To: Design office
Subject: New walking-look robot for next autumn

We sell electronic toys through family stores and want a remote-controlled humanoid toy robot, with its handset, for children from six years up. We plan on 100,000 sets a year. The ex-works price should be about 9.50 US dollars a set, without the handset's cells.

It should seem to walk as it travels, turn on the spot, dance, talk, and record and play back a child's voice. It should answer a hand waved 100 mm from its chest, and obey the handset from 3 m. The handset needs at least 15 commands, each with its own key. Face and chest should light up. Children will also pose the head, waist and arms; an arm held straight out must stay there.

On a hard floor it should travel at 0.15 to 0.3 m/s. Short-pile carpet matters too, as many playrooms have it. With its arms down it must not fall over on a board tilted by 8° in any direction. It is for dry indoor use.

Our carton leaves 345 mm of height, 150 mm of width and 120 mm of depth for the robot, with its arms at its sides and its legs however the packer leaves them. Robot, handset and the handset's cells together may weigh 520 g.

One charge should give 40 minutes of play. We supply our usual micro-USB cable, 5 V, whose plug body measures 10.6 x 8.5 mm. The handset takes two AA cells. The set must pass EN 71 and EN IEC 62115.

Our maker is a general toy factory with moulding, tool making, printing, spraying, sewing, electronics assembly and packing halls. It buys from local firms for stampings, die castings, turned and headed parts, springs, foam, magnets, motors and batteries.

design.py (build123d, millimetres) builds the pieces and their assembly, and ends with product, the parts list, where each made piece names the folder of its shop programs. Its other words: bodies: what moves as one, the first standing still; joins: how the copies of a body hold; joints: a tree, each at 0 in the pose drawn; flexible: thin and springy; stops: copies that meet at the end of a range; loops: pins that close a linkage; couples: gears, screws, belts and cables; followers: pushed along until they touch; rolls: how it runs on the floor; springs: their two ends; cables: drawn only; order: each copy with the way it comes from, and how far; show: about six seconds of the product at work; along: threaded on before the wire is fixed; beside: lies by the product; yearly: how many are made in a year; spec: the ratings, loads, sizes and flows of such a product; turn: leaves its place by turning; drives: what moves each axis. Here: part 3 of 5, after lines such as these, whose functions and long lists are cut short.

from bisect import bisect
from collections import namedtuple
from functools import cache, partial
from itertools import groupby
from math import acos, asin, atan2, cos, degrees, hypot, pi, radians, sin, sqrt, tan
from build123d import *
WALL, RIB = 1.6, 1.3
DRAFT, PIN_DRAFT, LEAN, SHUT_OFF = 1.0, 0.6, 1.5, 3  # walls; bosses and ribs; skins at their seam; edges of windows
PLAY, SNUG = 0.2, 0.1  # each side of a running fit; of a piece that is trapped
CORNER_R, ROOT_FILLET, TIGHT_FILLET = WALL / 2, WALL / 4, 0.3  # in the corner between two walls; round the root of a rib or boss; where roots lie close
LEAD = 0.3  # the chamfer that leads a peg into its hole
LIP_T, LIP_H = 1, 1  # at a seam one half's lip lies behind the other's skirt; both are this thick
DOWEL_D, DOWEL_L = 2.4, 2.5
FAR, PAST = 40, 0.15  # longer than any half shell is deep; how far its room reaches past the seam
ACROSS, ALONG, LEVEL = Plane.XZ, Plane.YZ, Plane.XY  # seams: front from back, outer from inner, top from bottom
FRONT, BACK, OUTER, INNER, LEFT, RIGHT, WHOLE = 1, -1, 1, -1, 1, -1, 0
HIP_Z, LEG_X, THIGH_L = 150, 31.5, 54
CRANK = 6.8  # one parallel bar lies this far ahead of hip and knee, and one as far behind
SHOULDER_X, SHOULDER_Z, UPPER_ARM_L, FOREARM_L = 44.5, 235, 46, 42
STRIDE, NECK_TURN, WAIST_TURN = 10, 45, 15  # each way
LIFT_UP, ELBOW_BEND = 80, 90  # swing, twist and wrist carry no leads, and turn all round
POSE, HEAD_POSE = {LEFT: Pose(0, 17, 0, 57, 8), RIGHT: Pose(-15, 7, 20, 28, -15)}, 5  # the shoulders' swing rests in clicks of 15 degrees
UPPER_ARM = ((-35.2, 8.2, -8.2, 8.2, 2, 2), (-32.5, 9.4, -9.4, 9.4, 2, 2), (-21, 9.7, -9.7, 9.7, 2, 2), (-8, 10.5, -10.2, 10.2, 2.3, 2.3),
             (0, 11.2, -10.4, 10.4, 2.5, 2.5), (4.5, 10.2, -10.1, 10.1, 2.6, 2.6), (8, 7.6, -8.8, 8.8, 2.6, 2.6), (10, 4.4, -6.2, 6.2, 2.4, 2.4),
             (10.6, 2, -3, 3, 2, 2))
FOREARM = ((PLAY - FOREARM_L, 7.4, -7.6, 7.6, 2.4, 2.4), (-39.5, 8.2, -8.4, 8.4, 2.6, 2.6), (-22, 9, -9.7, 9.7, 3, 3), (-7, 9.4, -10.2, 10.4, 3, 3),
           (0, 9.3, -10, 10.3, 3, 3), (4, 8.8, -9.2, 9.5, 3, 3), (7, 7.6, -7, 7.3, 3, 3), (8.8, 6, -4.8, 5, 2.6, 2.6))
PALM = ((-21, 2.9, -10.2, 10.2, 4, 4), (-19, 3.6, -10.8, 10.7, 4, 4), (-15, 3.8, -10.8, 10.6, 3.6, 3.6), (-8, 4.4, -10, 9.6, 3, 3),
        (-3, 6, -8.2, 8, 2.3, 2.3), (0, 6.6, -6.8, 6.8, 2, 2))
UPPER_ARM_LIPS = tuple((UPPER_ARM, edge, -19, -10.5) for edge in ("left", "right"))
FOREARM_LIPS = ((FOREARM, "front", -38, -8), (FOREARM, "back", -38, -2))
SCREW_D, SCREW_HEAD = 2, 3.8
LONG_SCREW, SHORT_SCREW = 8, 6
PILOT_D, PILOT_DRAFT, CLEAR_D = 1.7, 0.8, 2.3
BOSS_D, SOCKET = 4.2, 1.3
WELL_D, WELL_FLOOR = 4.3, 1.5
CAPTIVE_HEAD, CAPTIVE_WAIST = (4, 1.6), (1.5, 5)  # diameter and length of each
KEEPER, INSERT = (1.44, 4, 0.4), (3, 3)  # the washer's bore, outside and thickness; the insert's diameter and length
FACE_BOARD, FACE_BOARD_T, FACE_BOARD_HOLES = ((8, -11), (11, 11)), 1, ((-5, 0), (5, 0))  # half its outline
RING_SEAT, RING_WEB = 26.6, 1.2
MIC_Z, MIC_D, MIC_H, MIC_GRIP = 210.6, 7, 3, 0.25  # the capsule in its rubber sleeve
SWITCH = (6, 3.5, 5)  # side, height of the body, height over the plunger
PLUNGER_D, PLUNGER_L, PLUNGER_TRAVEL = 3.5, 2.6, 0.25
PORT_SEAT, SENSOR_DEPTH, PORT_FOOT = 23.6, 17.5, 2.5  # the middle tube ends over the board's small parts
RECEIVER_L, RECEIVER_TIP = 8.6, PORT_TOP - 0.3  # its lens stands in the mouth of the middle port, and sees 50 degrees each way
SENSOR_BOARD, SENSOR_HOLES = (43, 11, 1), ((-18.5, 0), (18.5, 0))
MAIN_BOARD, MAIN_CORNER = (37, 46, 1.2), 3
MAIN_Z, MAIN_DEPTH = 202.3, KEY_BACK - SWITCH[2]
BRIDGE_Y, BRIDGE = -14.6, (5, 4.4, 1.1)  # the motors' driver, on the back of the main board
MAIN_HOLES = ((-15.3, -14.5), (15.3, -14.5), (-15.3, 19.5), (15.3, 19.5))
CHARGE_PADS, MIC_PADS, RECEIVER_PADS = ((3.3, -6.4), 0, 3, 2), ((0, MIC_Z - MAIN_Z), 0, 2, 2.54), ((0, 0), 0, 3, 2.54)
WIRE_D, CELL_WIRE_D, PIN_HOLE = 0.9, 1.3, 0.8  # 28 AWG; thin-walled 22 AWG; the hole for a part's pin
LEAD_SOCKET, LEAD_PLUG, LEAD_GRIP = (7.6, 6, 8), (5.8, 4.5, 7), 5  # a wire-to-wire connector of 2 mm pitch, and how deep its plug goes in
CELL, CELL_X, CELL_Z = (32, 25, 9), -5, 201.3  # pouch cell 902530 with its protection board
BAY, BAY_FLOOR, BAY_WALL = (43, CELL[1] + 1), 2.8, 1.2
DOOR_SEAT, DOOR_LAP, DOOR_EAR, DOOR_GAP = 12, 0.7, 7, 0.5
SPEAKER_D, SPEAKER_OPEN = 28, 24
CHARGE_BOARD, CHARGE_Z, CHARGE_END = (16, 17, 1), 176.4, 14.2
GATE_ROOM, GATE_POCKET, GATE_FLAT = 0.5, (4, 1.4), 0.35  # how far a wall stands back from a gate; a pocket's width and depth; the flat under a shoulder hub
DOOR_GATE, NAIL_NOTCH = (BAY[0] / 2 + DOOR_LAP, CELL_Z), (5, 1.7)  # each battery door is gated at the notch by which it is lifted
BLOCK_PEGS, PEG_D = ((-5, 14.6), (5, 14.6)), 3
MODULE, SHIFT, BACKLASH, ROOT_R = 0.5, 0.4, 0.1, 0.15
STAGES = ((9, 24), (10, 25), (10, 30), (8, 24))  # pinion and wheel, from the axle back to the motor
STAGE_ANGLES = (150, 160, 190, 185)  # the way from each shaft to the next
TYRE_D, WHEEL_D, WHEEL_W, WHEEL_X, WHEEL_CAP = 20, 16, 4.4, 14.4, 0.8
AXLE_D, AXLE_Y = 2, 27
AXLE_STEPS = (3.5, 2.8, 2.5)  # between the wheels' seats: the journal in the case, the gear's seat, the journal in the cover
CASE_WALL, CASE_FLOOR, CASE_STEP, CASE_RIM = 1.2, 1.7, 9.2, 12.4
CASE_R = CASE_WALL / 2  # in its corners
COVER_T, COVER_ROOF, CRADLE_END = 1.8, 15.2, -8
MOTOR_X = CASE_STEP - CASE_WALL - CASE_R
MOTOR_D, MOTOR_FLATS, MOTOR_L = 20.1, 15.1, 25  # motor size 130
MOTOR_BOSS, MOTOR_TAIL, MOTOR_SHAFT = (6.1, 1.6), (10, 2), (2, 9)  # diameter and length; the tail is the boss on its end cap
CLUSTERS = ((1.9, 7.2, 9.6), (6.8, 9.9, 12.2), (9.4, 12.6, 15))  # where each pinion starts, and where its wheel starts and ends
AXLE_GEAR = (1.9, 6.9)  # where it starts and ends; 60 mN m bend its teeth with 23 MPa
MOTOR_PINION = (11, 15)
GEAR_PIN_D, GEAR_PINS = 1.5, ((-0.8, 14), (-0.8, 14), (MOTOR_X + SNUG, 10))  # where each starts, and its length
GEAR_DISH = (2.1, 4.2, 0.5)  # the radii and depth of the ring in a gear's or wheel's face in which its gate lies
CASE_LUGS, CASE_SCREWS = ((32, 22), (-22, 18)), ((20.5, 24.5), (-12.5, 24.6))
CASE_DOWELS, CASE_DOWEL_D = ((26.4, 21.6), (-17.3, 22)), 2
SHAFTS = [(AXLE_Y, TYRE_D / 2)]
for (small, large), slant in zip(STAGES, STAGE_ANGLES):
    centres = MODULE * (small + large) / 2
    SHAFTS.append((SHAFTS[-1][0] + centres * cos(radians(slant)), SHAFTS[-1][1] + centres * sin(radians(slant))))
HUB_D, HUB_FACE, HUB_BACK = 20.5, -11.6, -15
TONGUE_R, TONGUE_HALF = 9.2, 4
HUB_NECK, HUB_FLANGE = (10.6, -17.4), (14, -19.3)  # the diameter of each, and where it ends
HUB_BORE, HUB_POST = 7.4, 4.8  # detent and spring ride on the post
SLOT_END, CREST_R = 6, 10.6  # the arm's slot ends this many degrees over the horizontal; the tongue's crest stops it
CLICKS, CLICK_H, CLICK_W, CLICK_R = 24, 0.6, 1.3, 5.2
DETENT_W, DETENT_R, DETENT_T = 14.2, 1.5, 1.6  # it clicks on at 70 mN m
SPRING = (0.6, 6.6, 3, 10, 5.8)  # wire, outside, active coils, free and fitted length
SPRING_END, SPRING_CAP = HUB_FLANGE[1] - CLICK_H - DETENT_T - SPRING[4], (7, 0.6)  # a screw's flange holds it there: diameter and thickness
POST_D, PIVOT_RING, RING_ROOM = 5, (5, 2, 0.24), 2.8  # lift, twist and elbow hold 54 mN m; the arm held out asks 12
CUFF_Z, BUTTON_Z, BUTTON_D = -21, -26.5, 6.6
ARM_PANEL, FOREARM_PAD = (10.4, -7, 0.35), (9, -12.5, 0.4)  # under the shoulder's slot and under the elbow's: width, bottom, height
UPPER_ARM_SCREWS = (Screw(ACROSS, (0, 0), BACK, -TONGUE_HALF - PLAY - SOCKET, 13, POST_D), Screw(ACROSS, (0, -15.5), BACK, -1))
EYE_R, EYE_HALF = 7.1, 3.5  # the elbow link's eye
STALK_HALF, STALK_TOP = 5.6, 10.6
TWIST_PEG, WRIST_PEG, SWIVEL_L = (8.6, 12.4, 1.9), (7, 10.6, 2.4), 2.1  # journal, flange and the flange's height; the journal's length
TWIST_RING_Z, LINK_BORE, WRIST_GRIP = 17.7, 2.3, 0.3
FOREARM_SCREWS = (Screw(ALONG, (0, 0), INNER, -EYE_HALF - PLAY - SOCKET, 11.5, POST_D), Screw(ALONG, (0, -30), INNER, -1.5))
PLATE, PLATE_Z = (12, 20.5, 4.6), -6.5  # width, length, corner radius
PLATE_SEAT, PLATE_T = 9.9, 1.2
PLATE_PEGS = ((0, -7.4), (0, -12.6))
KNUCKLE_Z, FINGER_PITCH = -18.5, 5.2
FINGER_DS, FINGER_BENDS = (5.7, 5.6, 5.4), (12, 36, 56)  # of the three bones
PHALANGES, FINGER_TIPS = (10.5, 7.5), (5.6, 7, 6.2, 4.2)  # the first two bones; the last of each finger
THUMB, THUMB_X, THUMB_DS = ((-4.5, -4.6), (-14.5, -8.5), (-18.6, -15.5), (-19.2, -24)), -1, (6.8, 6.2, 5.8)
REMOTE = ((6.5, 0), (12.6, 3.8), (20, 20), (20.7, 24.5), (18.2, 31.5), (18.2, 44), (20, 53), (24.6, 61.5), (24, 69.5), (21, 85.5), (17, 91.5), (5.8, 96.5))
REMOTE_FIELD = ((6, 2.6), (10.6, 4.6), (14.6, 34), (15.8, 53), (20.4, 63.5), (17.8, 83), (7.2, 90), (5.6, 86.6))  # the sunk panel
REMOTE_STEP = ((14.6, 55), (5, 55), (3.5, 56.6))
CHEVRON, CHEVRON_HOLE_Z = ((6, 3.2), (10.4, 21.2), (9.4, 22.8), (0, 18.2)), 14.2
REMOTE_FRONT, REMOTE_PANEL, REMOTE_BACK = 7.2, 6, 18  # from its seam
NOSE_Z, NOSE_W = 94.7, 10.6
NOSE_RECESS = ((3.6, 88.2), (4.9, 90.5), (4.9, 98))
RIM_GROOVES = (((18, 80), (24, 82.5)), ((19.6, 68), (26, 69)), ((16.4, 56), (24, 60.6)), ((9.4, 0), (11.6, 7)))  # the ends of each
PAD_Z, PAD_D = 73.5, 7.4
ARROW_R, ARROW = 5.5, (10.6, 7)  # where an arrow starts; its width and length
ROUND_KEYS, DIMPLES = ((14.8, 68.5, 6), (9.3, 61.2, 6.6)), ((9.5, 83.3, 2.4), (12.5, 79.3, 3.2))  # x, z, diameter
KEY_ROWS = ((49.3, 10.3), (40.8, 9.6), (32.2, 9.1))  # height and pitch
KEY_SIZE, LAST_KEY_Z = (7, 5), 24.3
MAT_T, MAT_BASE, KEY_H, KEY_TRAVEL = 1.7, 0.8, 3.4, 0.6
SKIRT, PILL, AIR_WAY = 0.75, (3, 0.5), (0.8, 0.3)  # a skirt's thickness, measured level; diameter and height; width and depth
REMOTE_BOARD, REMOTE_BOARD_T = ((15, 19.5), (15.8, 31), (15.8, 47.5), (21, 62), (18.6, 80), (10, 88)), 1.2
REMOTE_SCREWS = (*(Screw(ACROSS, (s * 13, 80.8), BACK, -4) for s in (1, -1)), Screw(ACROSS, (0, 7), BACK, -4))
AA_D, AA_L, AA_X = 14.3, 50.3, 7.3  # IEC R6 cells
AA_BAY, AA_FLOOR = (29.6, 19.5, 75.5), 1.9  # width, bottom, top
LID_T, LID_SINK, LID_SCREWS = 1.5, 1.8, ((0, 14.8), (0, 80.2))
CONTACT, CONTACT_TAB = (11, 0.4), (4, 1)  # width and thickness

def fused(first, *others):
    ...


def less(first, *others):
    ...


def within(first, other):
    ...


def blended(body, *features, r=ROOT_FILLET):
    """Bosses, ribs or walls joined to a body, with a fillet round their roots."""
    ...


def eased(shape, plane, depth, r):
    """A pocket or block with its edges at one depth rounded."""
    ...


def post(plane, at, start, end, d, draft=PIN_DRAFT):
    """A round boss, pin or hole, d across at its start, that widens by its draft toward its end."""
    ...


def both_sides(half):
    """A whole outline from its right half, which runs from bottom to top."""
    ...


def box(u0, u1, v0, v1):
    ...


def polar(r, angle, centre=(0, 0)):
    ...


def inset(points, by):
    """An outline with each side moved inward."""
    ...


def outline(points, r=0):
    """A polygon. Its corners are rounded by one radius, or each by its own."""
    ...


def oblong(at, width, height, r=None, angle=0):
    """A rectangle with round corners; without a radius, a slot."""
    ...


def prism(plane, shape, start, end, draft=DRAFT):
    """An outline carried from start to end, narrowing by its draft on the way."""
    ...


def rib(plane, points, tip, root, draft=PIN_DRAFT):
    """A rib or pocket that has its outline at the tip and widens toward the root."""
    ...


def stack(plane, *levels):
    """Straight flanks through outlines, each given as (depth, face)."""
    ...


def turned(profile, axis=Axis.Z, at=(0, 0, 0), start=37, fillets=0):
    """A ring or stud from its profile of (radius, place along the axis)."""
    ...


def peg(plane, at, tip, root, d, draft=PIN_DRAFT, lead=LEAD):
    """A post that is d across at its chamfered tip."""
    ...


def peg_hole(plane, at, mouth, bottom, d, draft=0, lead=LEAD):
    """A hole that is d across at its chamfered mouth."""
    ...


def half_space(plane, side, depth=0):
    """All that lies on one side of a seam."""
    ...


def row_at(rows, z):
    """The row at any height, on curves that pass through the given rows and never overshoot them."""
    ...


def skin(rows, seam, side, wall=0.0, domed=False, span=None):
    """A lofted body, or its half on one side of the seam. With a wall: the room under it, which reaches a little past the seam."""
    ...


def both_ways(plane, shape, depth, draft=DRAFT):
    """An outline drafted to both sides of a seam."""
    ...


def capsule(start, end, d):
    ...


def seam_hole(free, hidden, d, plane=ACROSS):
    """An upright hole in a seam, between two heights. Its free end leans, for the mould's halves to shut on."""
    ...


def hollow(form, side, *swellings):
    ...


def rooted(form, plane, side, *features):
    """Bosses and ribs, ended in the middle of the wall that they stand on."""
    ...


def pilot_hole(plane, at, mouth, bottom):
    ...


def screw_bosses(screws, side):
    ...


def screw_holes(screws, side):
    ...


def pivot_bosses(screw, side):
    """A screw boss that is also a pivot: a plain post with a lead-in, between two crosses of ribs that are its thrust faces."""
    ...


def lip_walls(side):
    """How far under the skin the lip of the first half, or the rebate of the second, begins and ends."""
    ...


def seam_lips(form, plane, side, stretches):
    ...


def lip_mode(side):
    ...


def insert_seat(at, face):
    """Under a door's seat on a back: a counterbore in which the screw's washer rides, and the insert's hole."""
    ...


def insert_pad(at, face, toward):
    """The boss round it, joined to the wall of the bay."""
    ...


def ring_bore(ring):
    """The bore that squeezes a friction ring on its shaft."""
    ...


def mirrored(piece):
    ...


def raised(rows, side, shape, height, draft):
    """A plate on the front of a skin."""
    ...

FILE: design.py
# ================================================================ Gearbox, the same in both boots
def tip_radius(teeth):
    return MODULE * (teeth / 2 + 1 + (SHIFT if teeth < 17 else -SHIFT))


def gear_outline(teeth):
    """Involute teeth of 20 degrees with rounded roots; pinions are shifted out and wheels in by the same amount. A tooth lies on +x."""
    shift, pitch, pressure = SHIFT if teeth < 17 else -SHIFT, MODULE * teeth / 2, radians(20)
    base, root, tip = pitch * cos(pressure), pitch + MODULE * (shift - 1.25), tip_radius(teeth) - (0.08 if teeth < 17 else 0)
    involute = lambda a: tan(a) - a
    half = lambda r: degrees((MODULE * (pi / 2 + 2 * shift * tan(pressure)) - BACKLASH / 2) / (2 * pitch) + involute(pressure) - involute(acos(min(base / r, 1))))
    blend = [(root + ROOT_R * (1 - sin(a)), half(base) + degrees(ROOT_R * (1 - cos(a)) / root)) for a in (pi / 2, pi / 4, 0)]
    flank, edges = [*blend, *((r, half(r)) for r in (base, (base + tip) / 2, tip))], []
    for k in range(teeth):
        a, step = 360 * k / teeth, 360 / teeth
        up, down = [polar(r, a - off) for r, off in flank], [polar(r, a + off) for r, off in flank]
        for points in (up, down):
            edges += [Edge.make_three_point_arc(*points[:3]), Edge.make_line(*points[2:4]), Edge.make_three_point_arc(*points[3:])]
        edges += [Edge.make_line(up[-1], down[-1]), Edge.make_line(down[0], polar(root, a + step - blend[0][1]))]
    return Face(Wire(edges))


def gear_dish(face):
    inner, outer, depth = GEAR_DISH
    return turned([(inner + 0.1, face - depth), (outer - 0.1, face - depth), (outer, face + 0.1), (inner, face + 0.1)])


def cluster_gear(k):
    """The pinion of one stage on the wheel of the next."""
    start, step, end = CLUSTERS[k]
    with BuildPart() as gear:
        extrude(Pos(0, 0, start) * gear_outline(STAGES[k][0]), step - start, dir=(0, 0, 1))
        extrude(Pos(0, 0, step) * gear_outline(STAGES[k + 1][1]), end - step, dir=(0, 0, 1))
        add([peg_hole(LEVEL, (0, 0), start, FAR, GEAR_PIN_D + 0.1, lead=PLAY), gear_dish(end)], mode=Mode.SUBTRACT)
    return gear.part


def make_third_gear():
    return cluster_gear(0)


def make_second_gear():
    return cluster_gear(1)


def make_first_gear():
    return cluster_gear(2)


def make_axle_gear():
    """It is pressed on its knurl up to the axle's shoulder."""
    (start, end), (_, outer, depth) = AXLE_GEAR, GEAR_DISH
    inner, floor = AXLE_STEPS[1] / 2 + CASE_WALL, end - depth - RIB
    with BuildPart() as gear:
        extrude(Pos(0, 0, start) * gear_outline(STAGES[0][1]), end - start, dir=(0, 0, 1))
        add([peg_hole(LEVEL, (0, 0), start, FAR, AXLE_STEPS[1] - 0.06, lead=PLAY), gear_dish(end),
             turned([(inner, start - 1), (outer - 0.2, start - 1), (outer - 0.3, floor), (inner + 0.1, floor)])], mode=Mode.SUBTRACT)
    return gear.part


def axle_profile():
    """Each knurl is smaller than the bores that pass over it."""
    seat, (thick, gear, thin), (start, stop) = AXLE_D / 2, (d / 2 for d in AXLE_STEPS), AXLE_GEAR
    end, step = WHEEL_X + WHEEL_W - WHEEL_CAP, WHEEL_X - SNUG
    return [(0, -end), (seat - PLAY, -end), (seat, PLAY - end), (seat, -step), (thick - LEAD, -step), (thick, LEAD - step), (thick, start), (gear, start), (gear, stop - LEAD),
            (thin, stop), (thin, step - LEAD), (seat, step), (seat, end - PLAY), (seat - PLAY, end), (0, end)]


def make_axle():
    return lathed(axle_profile())


def make_wheel():
    """It is hollow toward the gearbox, and gated on its free face. The axle's end stops on the floor of its bore."""
    r, web = WHEEL_D / 2, WHEEL_W - GEAR_DISH[2] - RIB
    with BuildPart() as wheel:
        add(turned([(0, 0), (2.5, 0), (2.6, web), (r - 1.4, web), (r - 1.3, 0), (r + 0.8, 0), (r + 0.8, 0.8), (r, 0.8), (r, WHEEL_W - 0.6), (r - 0.3, WHEEL_W), (0, WHEEL_W)]))
        add([gear_dish(WHEEL_W), peg_hole(LEVEL, (0, 0), 0, WHEEL_W - WHEEL_CAP, AXLE_D - 0.06)], mode=Mode.SUBTRACT)
    return wheel.part


def make_tyre():
    r, bore = TYRE_D / 2, WHEEL_D / 2 - 0.4
    with BuildPart() as tyre:
        add(turned([(bore, 0.8), (r - 0.4, 0.8), (r, 1.2), (r, WHEEL_W - 0.4), (r - 0.4, WHEEL_W), (bore, WHEEL_W)]))
    return tyre.part


def motor_outline(by=0, at=SHAFTS[4]):
    with BuildSketch() as shape:
        with Locations(at):
            Circle(MOTOR_D / 2 + by)
            Rectangle(2 * MOTOR_D, MOTOR_FLATS + 2 * by, mode=Mode.INTERSECT)
    return shape.sketch.face()


def gear_chambers(grow, start, floors):
    """A round chamber for each wheel, from the case's rim to its floor; grown by a wall, the case round them."""
    radii = [tip_radius(large) + 0.55 + grow for _, large in STAGES]
    return [post(ALONG, at, start, floor, 2 * r, -DRAFT) for at, r, floor in zip(SHAFTS, radii, floors)]


def case_chambers(grow):
    """The deep chambers, of axle gear, third gear and second pinion, and the shallow ones, of second and first gear; each lot with its floor."""
    rim, deep, step = CASE_RIM + PAST * (grow < CASE_WALL), CASE_FLOOR - grow, CASE_STEP - grow
    wheels = gear_chambers(grow, rim, (deep, deep, step, step))
    return ([*wheels[:2], post(ALONG, SHAFTS[2], rim, deep, 2 * (tip_radius(STAGES[1][0]) + 0.5 + grow), -DRAFT)], deep), (wheels[2:], step)


def case_room(grow=0):
    """All chambers and the room over the motor's face, with round corners at their floors."""
    lots = (*case_chambers(grow), ([prism(ALONG, motor_outline(0.4 + grow), CASE_RIM + PAST, CASE_STEP - grow, PIN_DRAFT)], CASE_STEP - grow))
    return fused(*(eased(chamber, ALONG, floor, CASE_R + grow) for chambers, floor in lots for chamber in chambers))


def case_outside():
    """A wall round the chambers, and the motor's cradle; they run into each other with fillets."""
    deep, shallow = (eased(blended(*chambers, r=1), ALONG, floor, CASE_R + CASE_WALL) for chambers, floor in case_chambers(CASE_WALL))
    return blended(blended(deep, shallow, r=CASE_R), prism(ALONG, motor_outline(0.4 + CASE_WALL), CASE_RIM, CRADLE_END, PIN_DRAFT), r=CASE_R)


def case_flange(start, end, lugs):
    """The webs that carry the screw bosses and dowels, and on the case the two lugs as well."""
    (rear, front), (rear_dowel, front_dowel) = CASE_SCREWS, CASE_DOWELS
    webs = [[rear, CASE_LUGS[0] if lugs else rear_dowel, SHAFTS[0], SHAFTS[2]], [front, SHAFTS[4], *[CASE_LUGS[1]] * lugs, front_dowel]]
    return [prism(ALONG, outline(inset(web, -2.2), 2.2), start, end) for web in webs]


def motor_pocket():
    """The motor's face stops on two bosses: its own seat, and that of the short gear pin."""
    floor = CASE_STEP - CASE_WALL
    pocket = eased(prism(ALONG, motor_outline(0.15), CRADLE_END - 1, floor, 0.5), ALONG, floor, CASE_R)
    return less(pocket, *(post(ALONG, SHAFTS[k], MOTOR_X, floor + 1, d) for k, d in ((4, MOTOR_BOSS[0] + 2.4), (3, 4.6))))


def crush_ribs():
    """Six low ribs in the cradle grip the motor's flats and rounds."""
    (y, z), grip = SHAFTS[4], 0.04
    places = [*((y + u, z + s * (MOTOR_FLATS / 2 + 0.6 - grip)) for u in (-4, 4) for s in (1, -1)), *((y + s * (MOTOR_D / 2 + 0.6 - grip), z) for s in (1, -1))]
    return [piece for at in places for piece in (post(ALONG, at, CRADLE_END + 2, CRADLE_END + 3, 0.4, 21.8), post(ALONG, at, CRADLE_END + 3, CASE_STEP - CASE_WALL + 0.3, 1.2, 0))]


def case_dowel_holes():
    """A round hole by the axle, and a slot at the far end that takes up the two mouldings' shrinkage."""
    (near, far), d, bottom = CASE_DOWELS, CASE_DOWEL_D + SNUG / 2, CASE_RIM - RIB - SNUG
    slot = lambda by: oblong(far, d + 2 * (PLAY + by), d + 2 * by)
    return [peg_hole(ALONG, near, CASE_RIM, bottom, d), stack(ALONG, (CASE_RIM + SNUG, slot(LEAD + SNUG)), (CASE_RIM - LEAD, slot(0)), (bottom, slot(0)))]


def make_gear_case():
    bearing = AXLE_STEPS[0] + 0.12 + 2 * (CASE_FLOOR + WHEEL_X - LEAD) * tan(radians(PIN_DRAFT))  # it narrows to a running fit behind the wheel
    bosses = [post(ALONG, SHAFTS[0], PLAY - WHEEL_X, CASE_FLOOR, AXLE_STEPS[0] + 2.4),  # the axle's long bearing
              *(post(ALONG, at, GEAR_PINS[0][0] - 1.1, CASE_FLOOR, 4) for at in SHAFTS[1:3])]
    flanged = blended(case_outside(), *case_flange(CASE_RIM, CASE_RIM - RIB, True), r=TIGHT_FILLET)
    with BuildPart() as case:
        add(blended(flanged, *bosses, *(post(ALONG, at, -CASE_RIM, CASE_RIM, PEG_D + 2.2, PILOT_DRAFT) for at in CASE_LUGS)))
        add([post(ALONG, at, CASE_RIM - SHORT_SCREW - 0.5, CASE_RIM, BOSS_D, DRAFT) for at in CASE_SCREWS])
        add([case_room(), motor_pocket()], mode=Mode.SUBTRACT)
        add([post(ALONG, SHAFTS[2], CLUSTERS[1][0] - PLAY, CASE_FLOOR - 0.5, 4, DRAFT), *crush_ribs()])
        seats = ((CASE_FLOOR, GEAR_PINS[0][0]), (CLUSTERS[1][0] - PLAY, GEAR_PINS[1][0]), (CASE_STEP, MOTOR_X - 1))
        add([peg_hole(ALONG, at, *seat, GEAR_PIN_D - 0.02, lead=PLAY) for at, seat in zip(SHAFTS[1:4], seats)], mode=Mode.SUBTRACT)
        add([peg_hole(ALONG, SHAFTS[0], CASE_FLOOR, -WHEEL_X, bearing, PIN_DRAFT), peg_hole(ALONG, SHAFTS[4], MOTOR_X, FAR, MOTOR_BOSS[0] + 0.1),
             *(pilot_hole(ALONG, at, CASE_RIM, CASE_RIM - SHORT_SCREW + 0.6) for at in CASE_SCREWS),
             *case_dowel_holes()], mode=Mode.SUBTRACT)
        add([peg_hole(ALONG, at, side * CASE_RIM, 0, PEG_D + 0.15, PIN_DRAFT) for at in CASE_LUGS for side in (1, -1)], mode=Mode.SUBTRACT)
    return case.part


def cover_dome(grow):
    start, roof = CASE_RIM - PAST * (grow < CASE_WALL), COVER_ROOF + GATE_ROOM + grow
    return fused(post(ALONG, SHAFTS[3], start, roof, 2 * (tip_radius(STAGES[3][1]) + 0.5 + grow), -DRAFT),
                 post(ALONG, SHAFTS[4], start, roof, 2 * (tip_radius(STAGES[3][0]) + 0.6 + grow), -DRAFT))


def gate_groove():
    """In the cover, facing the second gear's gate."""
    (inner, outer, _), floor = GEAR_DISH, CASE_RIM + GATE_ROOM
    return turned([(inner - PLAY, CASE_RIM - SNUG), (outer + PLAY, CASE_RIM - SNUG), (outer, floor), (inner, floor)], Axis.X, (0, *SHAFTS[2]))


def make_gear_cover():
    """Two dowels find the case before its three blind holes meet the gear pins, which they carry and keep in."""
    top, ends = CASE_RIM + COVER_T, [sum(pin) + PLAY for pin in GEAR_PINS]
    with BuildPart() as cover:
        add([*gear_chambers(CASE_WALL, CASE_RIM, [top] * 4), prism(ALONG, motor_outline(0.4 + CASE_WALL), CASE_RIM, top), *case_flange(CASE_RIM, top, False)])
        add(cover_dome(CASE_WALL))
        add(post(ALONG, SHAFTS[3], ends[2] + 0.8, CASE_RIM + 0.5, GEAR_PIN_D + 2 * CASE_WALL))
        add([peg(ALONG, at, CASE_RIM - DOWEL_L, top - 0.5, CASE_DOWEL_D, 0) for at in CASE_DOWELS])
        add([cover_dome(0), gate_groove()], mode=Mode.SUBTRACT)
        add(post(ALONG, SHAFTS[3], COVER_ROOF, ends[2], GEAR_PIN_D + 2 * CASE_WALL, DRAFT))  # takes the first gear's end thrust, on its hub
        add(post(ALONG, polar(2.4, STAGE_ANGLES[1] + 180, SHAFTS[1]), CLUSTERS[0][2] + PLAY, top - 0.5, 2, DRAFT))  # takes the third gear's end thrust
        add([peg_hole(ALONG, SHAFTS[0], CASE_RIM, FAR, AXLE_STEPS[2] + 0.12), post(ALONG, SHAFTS[4], 0, FAR, MOTOR_SHAFT[0] + 0.8, 0),
             *(post(ALONG, at, 0, FAR, CLEAR_D, 0) for at in CASE_SCREWS)], mode=Mode.SUBTRACT)
        add([peg_hole(ALONG, at, mouth, end, GEAR_PIN_D + SNUG, lead=PLAY) for at, mouth, end in zip(SHAFTS[1:4], (CASE_RIM, CASE_RIM, COVER_ROOF), ends)], mode=Mode.SUBTRACT)
    return cover.part


# ================================================================ Shoulders, drawn for the left arm about its lift axis
def clicks(face, way, angles):
    """V teeth that stand on a face square to x."""
    tooth = Solid.extrude(outline([(face - way * 0.2, -CLICK_W / 2, CLICK_R), (face, -CLICK_W / 2, CLICK_R), (face + way * CLICK_H, 0, CLICK_R),
                                   (face, CLICK_W / 2, CLICK_R), (face - way * 0.2, CLICK_W / 2, CLICK_R)]), (0, 0, HUB_FLANGE[0] / 2 - CLICK_R - 0.2))
    return [tooth.rotate(Axis.X, a) for a in angles]


def arc_slot(r, start, end, width):
    with BuildSketch() as shape:
        SlotArc(Edge.make_three_point_arc(polar(r, start), polar(r, (start + end) / 2), polar(r, end)), width)
    return shape.sketch.face()


def pivot_bore(plane, half, sides):
    """An eye turns on its post, and squeezes a friction ring in a counterbore."""
    seats = [post(plane, (0, 0), s * (half - RING_ROOM), s * (half + 1), ring_bore(PIVOT_RING), 0) for s in sides]
    return fused(post(plane, (0, 0), -half - 1, half + 1, POST_D + 2 * PLAY, 0), *seats)


def make_shoulder_hub():
    """The same for both arms. The tongue's underside and its crest end the lift."""
    r, (neck, neck_end), (flange, end) = HUB_D / 2, HUB_NECK, HUB_FLANGE
    root, crest = HUB_FACE - 0.6, SLOT_END + LIFT_UP + 0.3
    with BuildSketch() as tongue:
        Circle(TONGUE_R)
        Rectangle(-root, 2 * TONGUE_R, align=(Align.MAX, Align.CENTER))
    with BuildPart() as hub:
        add(turned([(0, end), (flange / 2, end), (flange / 2, neck_end - 0.08), (neck / 2, neck_end), (neck / 2, HUB_BACK), (r, HUB_BACK + 0.2), (r, HUB_FACE - 0.8),
                    (r - 0.5, HUB_FACE - 0.35), (0, HUB_FACE)], Axis.X))
        add(both_ways(ACROSS, box(-FAR, FAR, GATE_FLAT - r, FAR), HUB_D), mode=Mode.INTERSECT)
        add(both_ways(ACROSS, tongue.sketch.face(), TONGUE_HALF, 1.5))
        add(both_ways(ACROSS, [polar(TONGUE_R - 1, crest), polar(CREST_R, crest), polar(CREST_R, crest + 20), (HUB_FACE + 2, TONGUE_R - 0.4)], TONGUE_HALF, 1.5))
        add(clicks(end, -1, [360 * (k + 0.5) / CLICKS for k in range(CLICKS)]))
        add([post(ALONG, (0, 0), HUB_FACE - WALL, end - 2, HUB_BORE), pivot_bore(ACROSS, TONGUE_HALF, (FRONT, BACK))], mode=Mode.SUBTRACT)
        add(peg(ALONG, (0, 0), SPRING_END, HUB_FACE - WALL / 2, HUB_POST))
        add(pilot_hole(ALONG, (0, 0), SPRING_END, SPRING_END + LONG_SCREW + 1), mode=Mode.SUBTRACT)
        coring = [*(arc_slot(6.4, start, start + 140, 2.2) for start in (20, 200)),
                  *(outline([(HUB_FACE + 0.5, s * 0.8), (HUB_FACE + 0.5, s * (TONGUE_R - 1.2)), (-4, s * (TONGUE_R - 1.2))], 0.6) for s in (1, -1))]
        add([prism(ACROSS, pocket, side * (TONGUE_HALF + 1), side * 0.8) for pocket in coring for side in (FRONT, BACK)], mode=Mode.SUBTRACT)
    return hub.part


def make_detent():
    """A spring presses its four noses into the hub's teeth. Both are screwed to the hub before the arm goes into the torso."""
    with BuildPart() as detent:
        add(prism(ALONG, oblong((0, 0), DETENT_W, DETENT_W, DETENT_R), 0, -DETENT_T, 0))
        add(clicks(0, 1, (0, 90, 180, 270)))
        add(peg_hole(ALONG, (0, 0), 0, -FAR, HUB_POST + 2 * PLAY), mode=Mode.SUBTRACT)
    return detent.part


def make_detent_spring():
    wire, outer, _, _, fitted = SPRING
    with BuildPart() as spring:
        with BuildSketch():
            Circle(outer / 2)
            Circle(outer / 2 - wire, mode=Mode.SUBTRACT)
        extrude(amount=fitted)
    return spring.part


# ================================================================ Arms, drawn for the left
def upper_arm_form(side, wall=0.0):
    return skin(UPPER_ARM, "across", side, wall, True)


def upper_arm_openings():
    """The slot for the hub's tongue, whose ends lean for the mould's halves to shut on, and the bearing of the elbow link."""
    floor, low = UPPER_ARM[0][0], -TONGUE_R - SNUG - 0.05
    slot = [(0, -SNUG), polar(16, SLOT_END, (0, -SNUG)), (16, 14), (-16, 14), (-16, low), (0, low)]
    return [both_ways(ACROSS, slot, TONGUE_HALF + PLAY, SHUT_OFF), post(ACROSS, (0, 0), -TONGUE_HALF - PLAY, TONGUE_HALF + PLAY, 2 * TONGUE_R + 0.5, 0),
            seam_hole(floor - 1, floor + WALL + 0.5, TWIST_PEG[0] + 2 * SNUG)]


@cache
def upper_arm_half(side):
    r, saddle = row_at(UPPER_ARM, CUFF_Z)[0], TWIST_RING_Z - UPPER_ARM_L
    button = turned([(0, r - 1.3), (BUTTON_D / 2 + 0.2, r - 1.3), (BUTTON_D / 2, r), (BUTTON_D / 2 - 0.6, r + 0.45), (0, r + 0.7)], Axis.X, (0, 0, BUTTON_Z))
    inside = [less(rib(ACROSS, box(-12, 12, saddle - 1, saddle + 1), 0, side * FAR), post(LEVEL, (0, 0), saddle - 2, saddle + 2, ring_bore(PIVOT_RING), 0)),
              *pivot_bosses(UPPER_ARM_SCREWS[0], side), *screw_bosses(UPPER_ARM_SCREWS[1:], side)]
    width, low, proud = ARM_PANEL
    panel = within(upper_arm_form(side, -proud), prism(ALONG, outline(box(-width / 2, width / 2, low, 1), [1.5, 1.5, 0, 0]), 6, FAR / 2, 0))
    with BuildPart() as arm:
        add(hollow(upper_arm_form, side, within(fused(button, panel), half_space(ACROSS, side))))
        add(upper_arm_openings(), mode=Mode.SUBTRACT)
        add(rooted(upper_arm_form, ACROSS, side, *inside))
        add(screw_holes(UPPER_ARM_SCREWS, side), mode=Mode.SUBTRACT)
        add(seam_lips(upper_arm_form, ACROSS, side, UPPER_ARM_LIPS), mode=lip_mode(side))
        add(turned([(r - 0.45, CUFF_Z - 0.15), (r + 1, CUFF_Z - 1.1), (r + 1, CUFF_Z + 1.1), (r - 0.45, CUFF_Z + 0.15)]), mode=Mode.SUBTRACT)  # the cuff's groove
    return arm.part


def make_left_upper_arm_front():
    return upper_arm_half(FRONT)


def make_left_upper_arm_back():
    return upper_arm_half(BACK)


def make_right_upper_arm_front():
    return mirrored(upper_arm_half(FRONT))


def make_right_upper_arm_back():
    return mirrored(upper_arm_half(BACK))


def swivel(base, peg):
    """A journal with a flange over it."""
    (journal, flange, height), low = peg, base + SWIVEL_L
    return turned([(0, base - 0.3), (journal / 2, base - 0.3), (journal / 2, low), (flange / 2, low + 0.08), (flange / 2, low + height - 0.3), (0, low + height)])


def make_elbow_link():
    r, low, high = POST_D / 2, TWIST_RING_Z - RING_ROOM / 2, TWIST_RING_Z + RING_ROOM / 2
    with BuildSketch() as eye:
        Circle(EYE_R)
        Rectangle(2 * STALK_HALF, STALK_TOP, align=(Align.CENTER, Align.MIN))
    with BuildPart() as link:
        add(both_ways(ALONG, eye.sketch.face(), EYE_HALF, SHUT_OFF))
        add(swivel(STALK_TOP, TWIST_PEG))
        add(turned([(0, STALK_TOP), (r + 0.8, STALK_TOP), (r + 0.8, low - 0.05), (r, low), (r, high), (r + 0.6, high + 0.05), (r + 0.6, high + 0.6), (r, high + 1.2),
                    (0, high + 1.3)]))  # a groove for the twist's ring
        add([pivot_bore(ALONG, EYE_HALF, [OUTER]), post(LEVEL, (0, 0), ring_bore(PIVOT_RING) / 2 + 1.1, high + 3, LINK_BORE)], mode=Mode.SUBTRACT)
    return link.part


def forearm_form(side, wall=0.0):
    return skin(FOREARM, "along", side, wall)


def forearm_openings(side):
    """The slot whose ends stop the elbow, and the wrist's bearing, which grips the soft hand."""
    edge, floor = STALK_HALF + 0.05, FOREARM[0][0]
    slot = [(edge, 0), polar(16, 90, (edge, 0)), (-16, 16), (-16, -edge), (0, -edge)]
    return [prism(ALONG, slot, -side * 0.5, side * (EYE_HALF + PLAY), SHUT_OFF), post(ALONG, (0, 0), -side, side * (EYE_HALF + PLAY), 2 * EYE_R + 0.6, 0),
            seam_hole(floor - 1, floor + WALL + 0.5, WRIST_PEG[0] - WRIST_GRIP, ALONG)]


def plate_outline(by=0):
    return oblong((0, PLATE_Z), PLATE[0] - 2 * by, PLATE[1] - 2 * by, PLATE[2] - by)


@cache
def forearm_half(side):
    inside = [*pivot_bosses(FOREARM_SCREWS[0], side), *screw_bosses(FOREARM_SCREWS[1:], side)]
    pad = [prism(ALONG, plate_outline(-1.7), 6.4, PLATE_SEAT, 15)] if side == OUTER else []
    width, low, proud = FOREARM_PAD
    with BuildPart() as forearm:
        add(hollow(forearm_form, side, *pad, raised(FOREARM, side, outline(box(-width / 2, width / 2, low, -STALK_HALF + 1), [1.5, 1.5, 0, 0]), proud, 0)))
        add(forearm_openings(side), mode=Mode.SUBTRACT)
        add(rooted(forearm_form, ALONG, side, *inside))
        add(screw_holes(FOREARM_SCREWS, side), mode=Mode.SUBTRACT)
        add(seam_lips(forearm_form, ALONG, side, FOREARM_LIPS), mode=lip_mode(side))
        if side == OUTER:
            add([post(ALONG, at, 5, FAR, PEG_D + SNUG, 0) for at in PLATE_PEGS], mode=Mode.SUBTRACT)
    return forearm.part


def make_left_forearm_outer():
    return forearm_half(OUTER)


def make_left_forearm_inner():
    return forearm_half(INNER)


def make_right_forearm_outer():
    return mirrored(forearm_half(OUTER))


def make_right_forearm_inner():
    return mirrored(forearm_half(INNER))

def make_forearm_plate():
    with BuildPart() as plate:
        add(stack(ALONG, (PLATE_SEAT, plate_outline()), (PLATE_SEAT + 0.7, plate_outline(0.1)), (PLATE_SEAT + PLATE_T, plate_outline(0.9))))
        for at in PLATE_PEGS:
            add(turned([(0, PLATE_SEAT + 0.5), (PEG_D / 2, PLATE_SEAT + 0.5), (PEG_D / 2, PLATE_SEAT - 2.3), (PEG_D / 2 - 0.3, PLATE_SEAT - 2.6), (0, PLATE_SEAT - 2.6)], Axis.X, (0, *at)))
    return plate.part


def finger_joints(tip):
    """Knuckle, two joints and tip, as (x, z): the fingers curl toward the palm."""
    joints = [(0, KNUCKLE_Z)]
    for length, bend in zip((*PHALANGES, tip), FINGER_BENDS):
        joints.append(polar(length, -90 - bend, joints[-1]))
    return joints


def digit(joints, sizes):
    """A bone between each two joints; their round ends leave a crease at the joint."""
    joints, bones = [Vector(j) for j in joints], []
    for a, b, d in zip(joints, joints[1:], sizes):
        way = (b - a).normalized()
        bones.append(capsule(a + way * 1.5, b - way * 1.5, d))
    return bones


def wrist_bore():
    return post(LEVEL, (0, 0), -10, 8, 3)


@cache
def make_left_hand():
    with BuildPart() as hand:
        add(skin(PALM, "along", WHOLE))
        for k, tip in enumerate(FINGER_TIPS):
            add(digit([(x, (k - 1.5) * FINGER_PITCH, z) for x, z in finger_joints(tip)], FINGER_DS))
        add(digit([(THUMB_X, y, z) for y, z in THUMB], THUMB_DS))
        add(swivel(0, WRIST_PEG))  # the mushroom peg
        add(wrist_bore(), mode=Mode.SUBTRACT)
    return hand.part


def make_right_hand():
    return mirrored(make_left_hand())


# ================================================================ Remote
MAT_DEPTH = REMOTE_PANEL - WALL - MAT_T  # the keypad lies on the board here
AA_Y = AA_FLOOR + AA_D / 2 + SNUG
LID_SEAT, LID_BOSS = LID_T + LID_SINK - REMOTE_BACK, WELL_D + 1.8  # the door's screws lie sunk in two bosses


@cache
def remote_outline(by):
    return outline(inset(both_sides(REMOTE), by), 1.6)


@cache
def remote_form(side, wall=0.0):
    depth, bevel, edge = (REMOTE_FRONT, 2.4, 3.4) if side == FRONT else (REMOTE_BACK, 1.5, REMOTE_BACK - 3)
    if not wall:
        return stack(ACROSS, (0, remote_outline(0)), (side * edge, remote_outline(edge * tan(radians(DRAFT)))), (side * depth, remote_outline(bevel)))
    floor = REMOTE_PANEL - wall if side == FRONT else depth - wall
    room = stack(ACROSS, (-side * PAST, remote_outline(wall)), (side * floor, remote_outline(wall + 0.45)))
    return less(room, remote_nose(wall))


def remote_room(side):
    """Its corners at the floor are round."""
    return eased(remote_form(side, WALL), ACROSS, REMOTE_PANEL - WALL if side == FRONT else WALL - REMOTE_BACK, CORNER_R)


def remote_lip(side):
    """All round, up to the horns."""
    outer, inner, more = lip_walls(side)
    start, end = (REMOTE_PANEL, -LIP_H) if side == FRONT else (PAST, -LIP_H - PAST)
    room = stack(ACROSS, (-2 * LIP_H, remote_outline(inner - SNUG / 2)), (REMOTE_PANEL - WALL, remote_outline(inner + SNUG / 2)))
    band = less(prism(ACROSS, remote_outline(outer), start, end, 0), eased(room, ACROSS, REMOTE_PANEL - WALL, LIP_T / 2))
    return less(band, prism(ACROSS, box(-FAR, FAR, REMOTE[-3][1] + more, NOSE_Z + FAR), -FAR, FAR, 0))


def between(a, b, width):
    """A slot from one point to another."""
    a, b = Vector(a), Vector(b)
    return oblong((a + b) / 2, (b - a).length, width, angle=degrees(atan2(b.Y - a.Y, b.X - a.X)))


def remote_nose(by=0):
    """The notch between the horns, from which the emitter looks out."""
    return both_ways(ACROSS, box(-NOSE_W / 2 - by, NOSE_W / 2 + by, NOSE_Z - by, NOSE_Z + 10), FAR / 2, -DRAFT)


def emitter_hole():
    return post(LEVEL, (0, 0), NOSE_Z - WALL - 0.6, NOSE_Z + 4, 5.1, 0)


def key_places():
    """Middle, arrows, round keys, three rows of three and the last key."""
    arrows = [polar(ARROW_R + ARROW[1] * 0.38, a, (0, PAD_Z)) for a in (0, 90, 180, 270)]
    rows = [(k * pitch, z) for z, pitch in KEY_ROWS for k in (-1, 0, 1)]
    return [(0, PAD_Z), *arrows, *((s * x, z) for x, z, _ in ROUND_KEYS for s in (-1, 1)), *rows, (0, LAST_KEY_Z)]


def key_outlines(by=0):
    disc = lambda at, d: Pos(*at) * Face(Wire.make_circle(d / 2 - by))
    arrow = [(ARROW_R, -ARROW[0] / 2), (ARROW_R + ARROW[1], 0), (ARROW_R, ARROW[0] / 2)]
    return [disc((0, PAD_Z), PAD_D), *(Pos(0, PAD_Z) * Rot(0, 0, a) * outline(inset(arrow, by), 1 - by) for a in (0, 90, 180, 270)),
            *(disc((s * x, z), d) for x, z, d in ROUND_KEYS for s in (-1, 1)), *(oblong(at, KEY_SIZE[0] - 2 * by, KEY_SIZE[1] - 2 * by, 1.6 - by) for at in key_places()[9:])]


def make_remote_front():
    field = both_sides(REMOTE_FIELD)
    step = both_sides([(REMOTE_STEP[0][0] + 4, REMOTE_STEP[0][1]), (22, 63), (19, 84), (7, 91)])
    step = [*((-x, z) for x, z in REMOTE_STEP[1:]), *REMOTE_STEP[:0:-1], *step]
    with BuildPart() as front:
        add(less(remote_form(FRONT), remote_nose(), rib(ACROSS, field, REMOTE_PANEL, REMOTE_FRONT + 0.1, 20)))
        add(prism(ACROSS, step, REMOTE_PANEL - 0.2, REMOTE_PANEL + 0.4, 20))  # the arrows stand on a step
        add(prism(ACROSS, both_sides(CHEVRON), REMOTE_PANEL - 0.2, REMOTE_FRONT, 20))
        add(prism(ACROSS, both_sides([(2.2, 3.6), (3.2, 11), (4.8, 16.6), (0, 17.4)]), REMOTE_FRONT - 0.2, REMOTE_FRONT + 0.5, 20))
        add([rib(ACROSS, both_sides(NOSE_RECESS), REMOTE_PANEL, REMOTE_FRONT + 0.1, 20),
             *(prism(ACROSS, between((s * x, z), (s * u, v), 1), REMOTE_FRONT + 0.1, REMOTE_PANEL - 0.4, 8) for (x, z), (u, v) in RIM_GROOVES for s in (-1, 1))], mode=Mode.SUBTRACT)
        add(remote_room(FRONT), mode=Mode.SUBTRACT)
        add(rooted(remote_form, ACROSS, FRONT, remote_lip(FRONT)))
        add(blended(front.part, rooted(remote_form, ACROSS, FRONT, *screw_bosses(REMOTE_SCREWS, FRONT))), mode=Mode.REPLACE)
        add([prism(ACROSS, key, 2, 9, 0) for key in key_outlines(-PLAY)], mode=Mode.SUBTRACT)
        add([emitter_hole(), *screw_holes(REMOTE_SCREWS, FRONT), post(ACROSS, (0, CHEVRON_HOLE_Z), REMOTE_PANEL - 0.3, 9, 3, 3),
             *(post(ACROSS, (s * x, z), REMOTE_PANEL - 0.1, 7, d - 0.4, 20) for x, z, d in DIMPLES for s in (-1, 1)),
             *(prism(ACROSS, oblong((s * 16.2, 17.5), 1.3, 6.5, angle=-s * 20), 9, 5.9, 2) for s in (-1, 1))], mode=Mode.SUBTRACT)
    return front.part


def lid_outline(by=0):
    half, low, high, ear = AA_BAY[0] / 2 + DOOR_LAP, AA_BAY[1] - DOOR_LAP, AA_BAY[2] + DOOR_LAP, DOOR_EAR / 2
    points = both_sides([(ear, LID_SCREWS[0][1] - ear), (ear, low), (half, low), (half, high), (ear, high), (ear, LID_SCREWS[1][1] + ear)])
    radii = [3 - by, 0, 1.5 - by, 1.5 - by, 0, 3 - by]
    return outline(inset(points, by), radii + radii[::-1])


def cell_pockets(by=0):
    """The door's recess, the bay with its round corners, the seats of the door's two bosses, and the notch for a nail."""
    width, low, high = AA_BAY
    slope = (REMOTE_BACK - AA_FLOOR) * tan(radians(PIN_DRAFT))
    bay = prism(ACROSS, oblong((0, (low + high) / 2), width + 2 * (by + slope), high - low + 2 * (by + slope), 1 + by), -REMOTE_BACK, by - AA_FLOOR, PIN_DRAFT)
    return [prism(ACROSS, lid_outline(-0.2 - by), -REMOTE_BACK - 1, LID_T + by - REMOTE_BACK), eased(bay, ACROSS, by - AA_FLOOR, BAY_WALL / 2),
            *(post(ACROSS, at, LID_SEAT + by, -REMOTE_BACK, LID_BOSS + 2 * (PLAY + by)) for at in LID_SCREWS),
            prism(ACROSS, oblong((0, LID_SCREWS[0][1] - DOOR_EAR / 2), *(size + 2 * by for size in NAIL_NOTCH)), -REMOTE_BACK - 1, LID_T + by - REMOTE_BACK)]


CONTACT_TABS = [(x, z) for x in (-AA_X, AA_X) for z in (AA_BAY[1] + CONTACT_TAB[1] / 2, AA_BAY[2] - CONTACT_TAB[1] / 2)]


def make_remote_back():
    board = MAT_DEPTH - REMOTE_BOARD_T
    props = [prism(ACROSS, oblong((x, 47), RIB, 46), -AA_FLOOR + 0.5, board, PIN_DRAFT) for x in (-14, 14)]  # these back the board under the keys
    posts = [post(ACROSS, (x, 85.5), board, -FAR, 2.6) for x in (-7.5, 7.5)]
    ties = [rib(ACROSS, box(s * (AA_BAY[0] / 2 + 0.3), s * 21, 29.3, 48.3), BAY_WALL - AA_FLOOR, -FAR) for s in (1, -1)]  # at the waist the bay's wall joins the shell's
    for (x, z), wall, tip in zip((s.at for s in REMOTE_SCREWS), (AA_BAY[2], AA_BAY[2], LID_SCREWS[0][1]), (-4, -4, -7)):  # and so does each screw's tube
        ties.append(rib(ACROSS, box(x - 2.2, x + 2.2, *sorted((z, wall))), tip, -FAR))
    recess, bay, *seats = cell_pockets(BAY_WALL)
    walls = blended(recess, blended(bay, *props), *(insert_pad(at, LID_SEAT, toward) for at, toward in zip(LID_SCREWS, (1, -1))))
    with BuildPart() as back:
        add(blended(less(remote_form(BACK), remote_nose(), remote_room(BACK)), rooted(remote_form, ACROSS, BACK, *posts, *screw_bosses(REMOTE_SCREWS, BACK))))
        add(rooted(remote_form, ACROSS, BACK, walls, *seats, *ties))
        add([*cell_pockets(), emitter_hole(), *screw_holes(REMOTE_SCREWS, BACK), remote_lip(BACK), *(insert_seat(at, LID_SEAT) for at in LID_SCREWS)], mode=Mode.SUBTRACT)
        add([prism(ACROSS, box(x - CONTACT_TAB[0] / 2, x + CONTACT_TAB[0] / 2, z - CONTACT_TAB[1] / 2, z + CONTACT_TAB[1] / 2), 0, -AA_FLOOR - 1, 0) for x, z in CONTACT_TABS],
            mode=Mode.SUBTRACT)
    return back.part


def make_remote_door():
    with BuildPart() as door:
        add(prism(ACROSS, lid_outline(), LID_T - REMOTE_BACK, -REMOTE_BACK))
        for at in LID_SCREWS:
            add(post(ACROSS, at, LID_SEAT, 0.5 - REMOTE_BACK, LID_BOSS))
            add([post(ACROSS, at, -FAR, 0, CLEAR_D, 0), post(ACROSS, at, LID_SEAT - WELL_FLOOR, -FAR, WELL_D)], mode=Mode.SUBTRACT)
    return door.part


def air_ways():
    """Grooves in the keypad's underside join each key to its nearest forerunner, and the last to the edge."""
    places = [Vector(at) for at in (*key_places(), (0, REMOTE_BOARD[0][1] - 1))]
    pairs = [(at, min(places[:k], key=lambda other: (other - at).length)) for k, at in enumerate(places) if k]
    return [prism(ACROSS, between(a, b, AIR_WAY[0]), MAT_DEPTH - 1, MAT_DEPTH + AIR_WAY[1], 0) for a, b in pairs]


def make_keypad():
    """Each key stands on a conical skirt, which folds with a click; a carbon pill is moulded to the stud under it. A rim is clamped between board and front."""
    base, top, edge = MAT_DEPTH + MAT_BASE, MAT_DEPTH + MAT_T, inset(both_sides(REMOTE_BOARD), PLAY)
    keys = lambda *levels: [stack(ACROSS, *zip((depth for depth, _ in levels), shapes)) for shapes in zip(*(key_outlines(by) for _, by in levels))]
    with BuildPart() as keypad:
        add(less(prism(ACROSS, edge, MAT_DEPTH, top, 0), prism(ACROSS, inset(edge, 0.8), base, top + 1, 0)))
        add(keys((base, base - top), (top, 0), (top + KEY_H, KEY_H * tan(radians(3)))))
        add([*keys((MAT_DEPTH - 1, -0.5), (top - SKIRT - 0.5, -0.5), (top - SKIRT + 0.45, 0.45)), *air_ways()], mode=Mode.SUBTRACT)
        add([post(ACROSS, at, MAT_DEPTH + KEY_TRAVEL + PILL[1], top, PILL[0], 0) for at in key_places()])
        add([post(ACROSS, s.at, 0, FAR, BOSS_D + 0.5, 0) for s in REMOTE_SCREWS[:2]], mode=Mode.SUBTRACT)
    return keypad.part


# ================================================================ Circuit boards, bare, with their parts toward +z
def pins_of(socket):
    at, angle, count, pitch = socket
    return [polar((k - (count - 1) / 2) * pitch, angle, at) for k in range(count)]


def board(points, thickness, holes=(), hole_d=2.2, pins=()):
    with BuildPart() as plate:
        with BuildSketch():
            add(outline(points))
            for places, d in ((holes, hole_d), (pins, PIN_HOLE)):
                if places:
                    with Locations(*places):
                        Circle(d / 2, mode=Mode.SUBTRACT)
        extrude(amount=thickness, dir=(0, 0, 1))
    return plate.part


def centred(size):
    return box(-size[0] / 2, size[0] / 2, -size[1] / 2, size[1] / 2)


MAIN_OUTLINE = both_sides([(MAIN_BOARD[0] / 2 - MAIN_CORNER, -MAIN_BOARD[1] / 2), (MAIN_BOARD[0] / 2, MAIN_CORNER - MAIN_BOARD[1] / 2), (MAIN_BOARD[0] / 2, MAIN_BOARD[1] / 2)])
REMOTE_HOLES, REMOTE_HOLE_D = [s.at for s in REMOTE_SCREWS[:2]], BOSS_D + 0.4


def make_main_board():
    return board(MAIN_OUTLINE, MAIN_BOARD[2], MAIN_HOLES, pins=pins_of(MIC_PADS))


def make_sensor_board():
    return board(centred(SENSOR_BOARD), SENSOR_BOARD[2], SENSOR_HOLES, pins=pins_of(RECEIVER_PADS))


def make_face_board():
    return board(both_sides(FACE_BOARD), FACE_BOARD_T, FACE_BOARD_HOLES)


def make_charge_board():
    return board(centred(CHARGE_BOARD), CHARGE_BOARD[2])


def make_remote_board():
    return board(both_sides(REMOTE_BOARD), REMOTE_BOARD_T, REMOTE_HOLES, REMOTE_HOLE_D)


# ================================================================ Bought parts
def lathed(profile):
    with BuildPart() as part:
        with BuildSketch(Plane.XZ):
            Polygon(*profile, align=None)
        revolve(axis=Axis.Z)
    return part.part


def make_screw(length):
    r, head = SCREW_D / 2, SCREW_HEAD / 2
    with BuildPart() as screw:
        add(lathed([(0, -length), (0.2, -length), (r, 1.6 - length), (r, 0), (head, 0), (head, 0.96), (1.3, 1.66), (0, 1.66)]))
        with Locations((0, 0, 1.66)):  # cross recess
            Box(2, 0.5, 1.8, mode=Mode.SUBTRACT)
            Box(0.5, 2, 1.8, mode=Mode.SUBTRACT)
    return screw.part


def make_flange_screw():
    d, thick = SPRING_CAP
    with BuildPart() as screw:
        add(Pos(0, 0, thick) * make_screw(SHORT_SCREW + thick))
        add(post(LEVEL, (0, 0), 0, thick, d, 0))
    return screw.part


def make_captive_screw():
    r, (head, height), (waist, length) = SCREW_D / 2, CAPTIVE_HEAD, CAPTIVE_WAIST
    with BuildPart() as screw:
        add(lathed([(0, -LONG_SCREW), (r - 0.25, -LONG_SCREW), (r, 0.25 - LONG_SCREW), (r, -length), (waist / 2, -length), (waist / 2, 0), (head / 2, 0), (head / 2, 0.7),
                    (1.2, height), (0, height)]))
        with Locations((0, 0, height)):  # cross recess
            Box(2, 0.5, 1.8, mode=Mode.SUBTRACT)
            Box(0.5, 2, 1.8, mode=Mode.SUBTRACT)
    return screw.part


def make_retaining_washer():
    bore, d, thick = KEEPER
    return lathed(box(bore / 2, d / 2, 0, thick))


def make_insert():
    return lathed(box(SCREW_D / 2, INSERT[0] / 2, -INSERT[1], 0))


def make_carbon_pill():
    return lathed(box(0, PILL[0] / 2, 0, PILL[1]))


def plug_body(by, start, end):
    """A ridge on one face keys it."""
    width, thick, _ = LEAD_PLUG
    return fused(prism(LEVEL, inset(centred((width, thick - 0.6)), -by), start, end, 0), prism(LEVEL, inset(box(-1.5, 1.5, 0, thick / 2), -by), start, end, 0))


def make_lead_socket():
    length = LEAD_SOCKET[2]
    with BuildPart() as socket:
        add(prism(LEVEL, oblong((0, 0), *LEAD_SOCKET[:2], 0.4), 0, length, 0))
        add([plug_body(-0.01, length - LEAD_GRIP, length + 1), rib(LEVEL, centred(LEAD_PLUG), length - LEAD, length + SNUG, 45)], mode=Mode.SUBTRACT)
    return socket.part


def make_lead_plug():
    """Drawn where it sits in its socket."""
    start = LEAD_SOCKET[2] - LEAD_GRIP
    with BuildPart() as plug:
        add(plug_body(0, start, start + LEAD_PLUG[2]))
    return plug.part


def make_friction_ring(size):
    with BuildPart() as ring:
        Torus((size[0] + size[1]) / 2, size[1] / 2)
    return ring.part


def make_motor():
    """Size 130: a can with flats, a boss at each end and two tags on its end cap."""
    with BuildPart() as motor:
        extrude(motor_outline(0, (0, 0)), MOTOR_L, dir=(0, 0, -1))
        add([post(LEVEL, (0, 0), 0, MOTOR_BOSS[1], MOTOR_BOSS[0], 0), post(LEVEL, (0, 0), -MOTOR_L, -MOTOR_L - MOTOR_TAIL[1], MOTOR_TAIL[0], 0)])
        with Locations(*((x, MOTOR_FLATS / 2, 3 - MOTOR_L) for x in (-3, 3))):
            Box(1.8, 2.6, 0.4)
        add(post(LEVEL, (0, 0), -MOTOR_L + 2, FAR, MOTOR_SHAFT[0] + 0.06, 0), mode=Mode.SUBTRACT)
    return motor.part


def make_motor_shaft():
    return lathed([(0, 2.2 - MOTOR_L), (MOTOR_SHAFT[0] / 2, 2.2 - MOTOR_L), (MOTOR_SHAFT[0] / 2, MOTOR_SHAFT[1]), (0, MOTOR_SHAFT[1])])


def make_motor_pinion():
    start, end = MOTOR_PINION
    with BuildPart() as pinion:
        extrude(Pos(0, 0, start) * gear_outline(STAGES[3][0]), end - start, dir=(0, 0, 1))
        add(post(LEVEL, (0, 0), 0, FAR, MOTOR_SHAFT[0] - 0.04, 0), mode=Mode.SUBTRACT)
    return pinion.part


def make_cell():
    with BuildPart() as cell:
        Box(*CELL, align=(Align.CENTER, Align.CENTER, Align.MIN))
        fillet(cell.edges().filter_by(Axis.X), 1.5)
    return cell.part


def make_speaker():
    r, cone = SPEAKER_D / 2, SPEAKER_OPEN / 2
    return lathed([(0, -5), (6.75, -5), (6.75, -2.6), (11, -2.6), (r, -0.6), (r, 0), (cone, 0), (cone, -0.5), (4, -1.6), (0, -1)])


def make_microphone():
    reach = RING_SEAT - RING_WEB - MAIN_DEPTH + MAIN_BOARD[2] + 0.5
    with BuildPart() as microphone:
        add(lathed([(0, -MIC_H), (MIC_D / 2, -MIC_H), (MIC_D / 2, 0), (2.2, 0), (2.2, -0.2), (0, -0.2)]))
        add([post(LEVEL, (x, 0), -MIC_H, -reach, PIN_HOLE - PLAY, 0) for x, _ in pins_of(MIC_PADS)])
    return microphone.part


def make_receiver():
    """A 5 mm body on three leads, which stand on the board at z = 0."""
    tip, r = RECEIVER_TIP - SENSOR_DEPTH, 2.5
    base = tip - RECEIVER_L
    with BuildPart() as receiver:
        add(lathed([(0, base), (r + 0.45, base), (r + 0.45, base + 1), (r, base + 1), (r, tip - r), (0, tip - r)]))
        add(capsule((0, 0, tip - 2 * r), (0, 0, tip - r), 2 * r - 0.02))
        add([post(LEVEL, at, base + 0.5, -SENSOR_BOARD[2] - 0.5, PIN_HOLE - PLAY, 0) for at in pins_of(RECEIVER_PADS)])
    return receiver.part


def make_motor_driver():
    with BuildPart() as chip:
        Box(*BRIDGE, align=(Align.CENTER, Align.CENTER, Align.MIN))
    return chip.part


def make_push_switch():
    side, body, top = SWITCH
    with BuildPart() as switch:
        Box(side, side, body, align=(Align.CENTER, Align.CENTER, Align.MIN))
        add(post(LEVEL, (0, 0), top - PLUNGER_L - PLUNGER_TRAVEL, top, PLUNGER_D + SNUG, 0), mode=Mode.SUBTRACT)
    return switch.part


def make_plunger():
    return lathed(box(0, PLUNGER_D / 2, SWITCH[2] - PLUNGER_L, SWITCH[2]))


def make_emitter():
    with BuildPart() as lamp:
        add(lathed([(0, 0), (2.9, 0), (2.9, 1), (2.5, 1), (2.5, 6.1), (0, 6.1)]))
        with Locations((0, 0, 6.1)):
            add(capsule((0, 0, -2), (0, 0, 0), 4.98))
        with Locations((-1.27, 0, -2), (1.27, 0, -2)):
            Box(0.5, 0.5, 4)
    return lamp.part


def make_aa_cell():
    r = AA_D / 2
    return lathed([(0, 0), (r - 0.4, 0), (r, 0.5), (r, AA_L - 1.7), (r - 0.4, AA_L - 1.2), (2.55, AA_L - 1.2), (2.55, AA_L), (0, AA_L)])


AA_PIP = 1.4
AA_COIL = AA_BAY[2] - AA_BAY[1] - AA_L - AA_PIP  # the conical spring as fitted; free, it is 8 long


def cell_contact(*poles):
    """A plate at the bay's end, with a pip or a conical spring for each cell and a barbed tag through the floor."""
    (side, sheet), (tab, barb) = CONTACT, CONTACT_TAB
    with BuildPart() as contact:
        add(prism(LEVEL, box(min(x for x, _ in poles) - side / 2, max(x for x, _ in poles) + side / 2, -side / 2, side / 2), 0, sheet, 0))
        for x, sprung in poles:
            add(prism(LEVEL, box(x - tab / 2 - 0.02, x + tab / 2 + 0.02, -AA_Y, 1 - side / 2), 0, barb, 0))
            coil = [(3.4, sheet), (4, sheet), (2.4, AA_COIL), (1.8, AA_COIL)]
            add(turned(coil if sprung else [(0, sheet), (2.4, sheet), (1.6, AA_PIP), (0, AA_PIP)], Axis.Z, (x, 0, 0)))
    return contact.part


# ================================================================ Places
SIDES, NAMES = (LEFT, RIGHT), {LEFT: "left", RIGHT: "right"}
HEAD_AT = Rot(0, 0, HEAD_POSE)
THIGH_AT = {s: Pos(s * LEG_X, 0, HIP_Z) * Rot(s * STRIDE, 0, 0) for s in SIDES}
BOOT_AT = {s: Pos(s * LEG_X, s * THIGH_L * sin(radians(STRIDE)) - CRANK, 0) for s in SIDES}
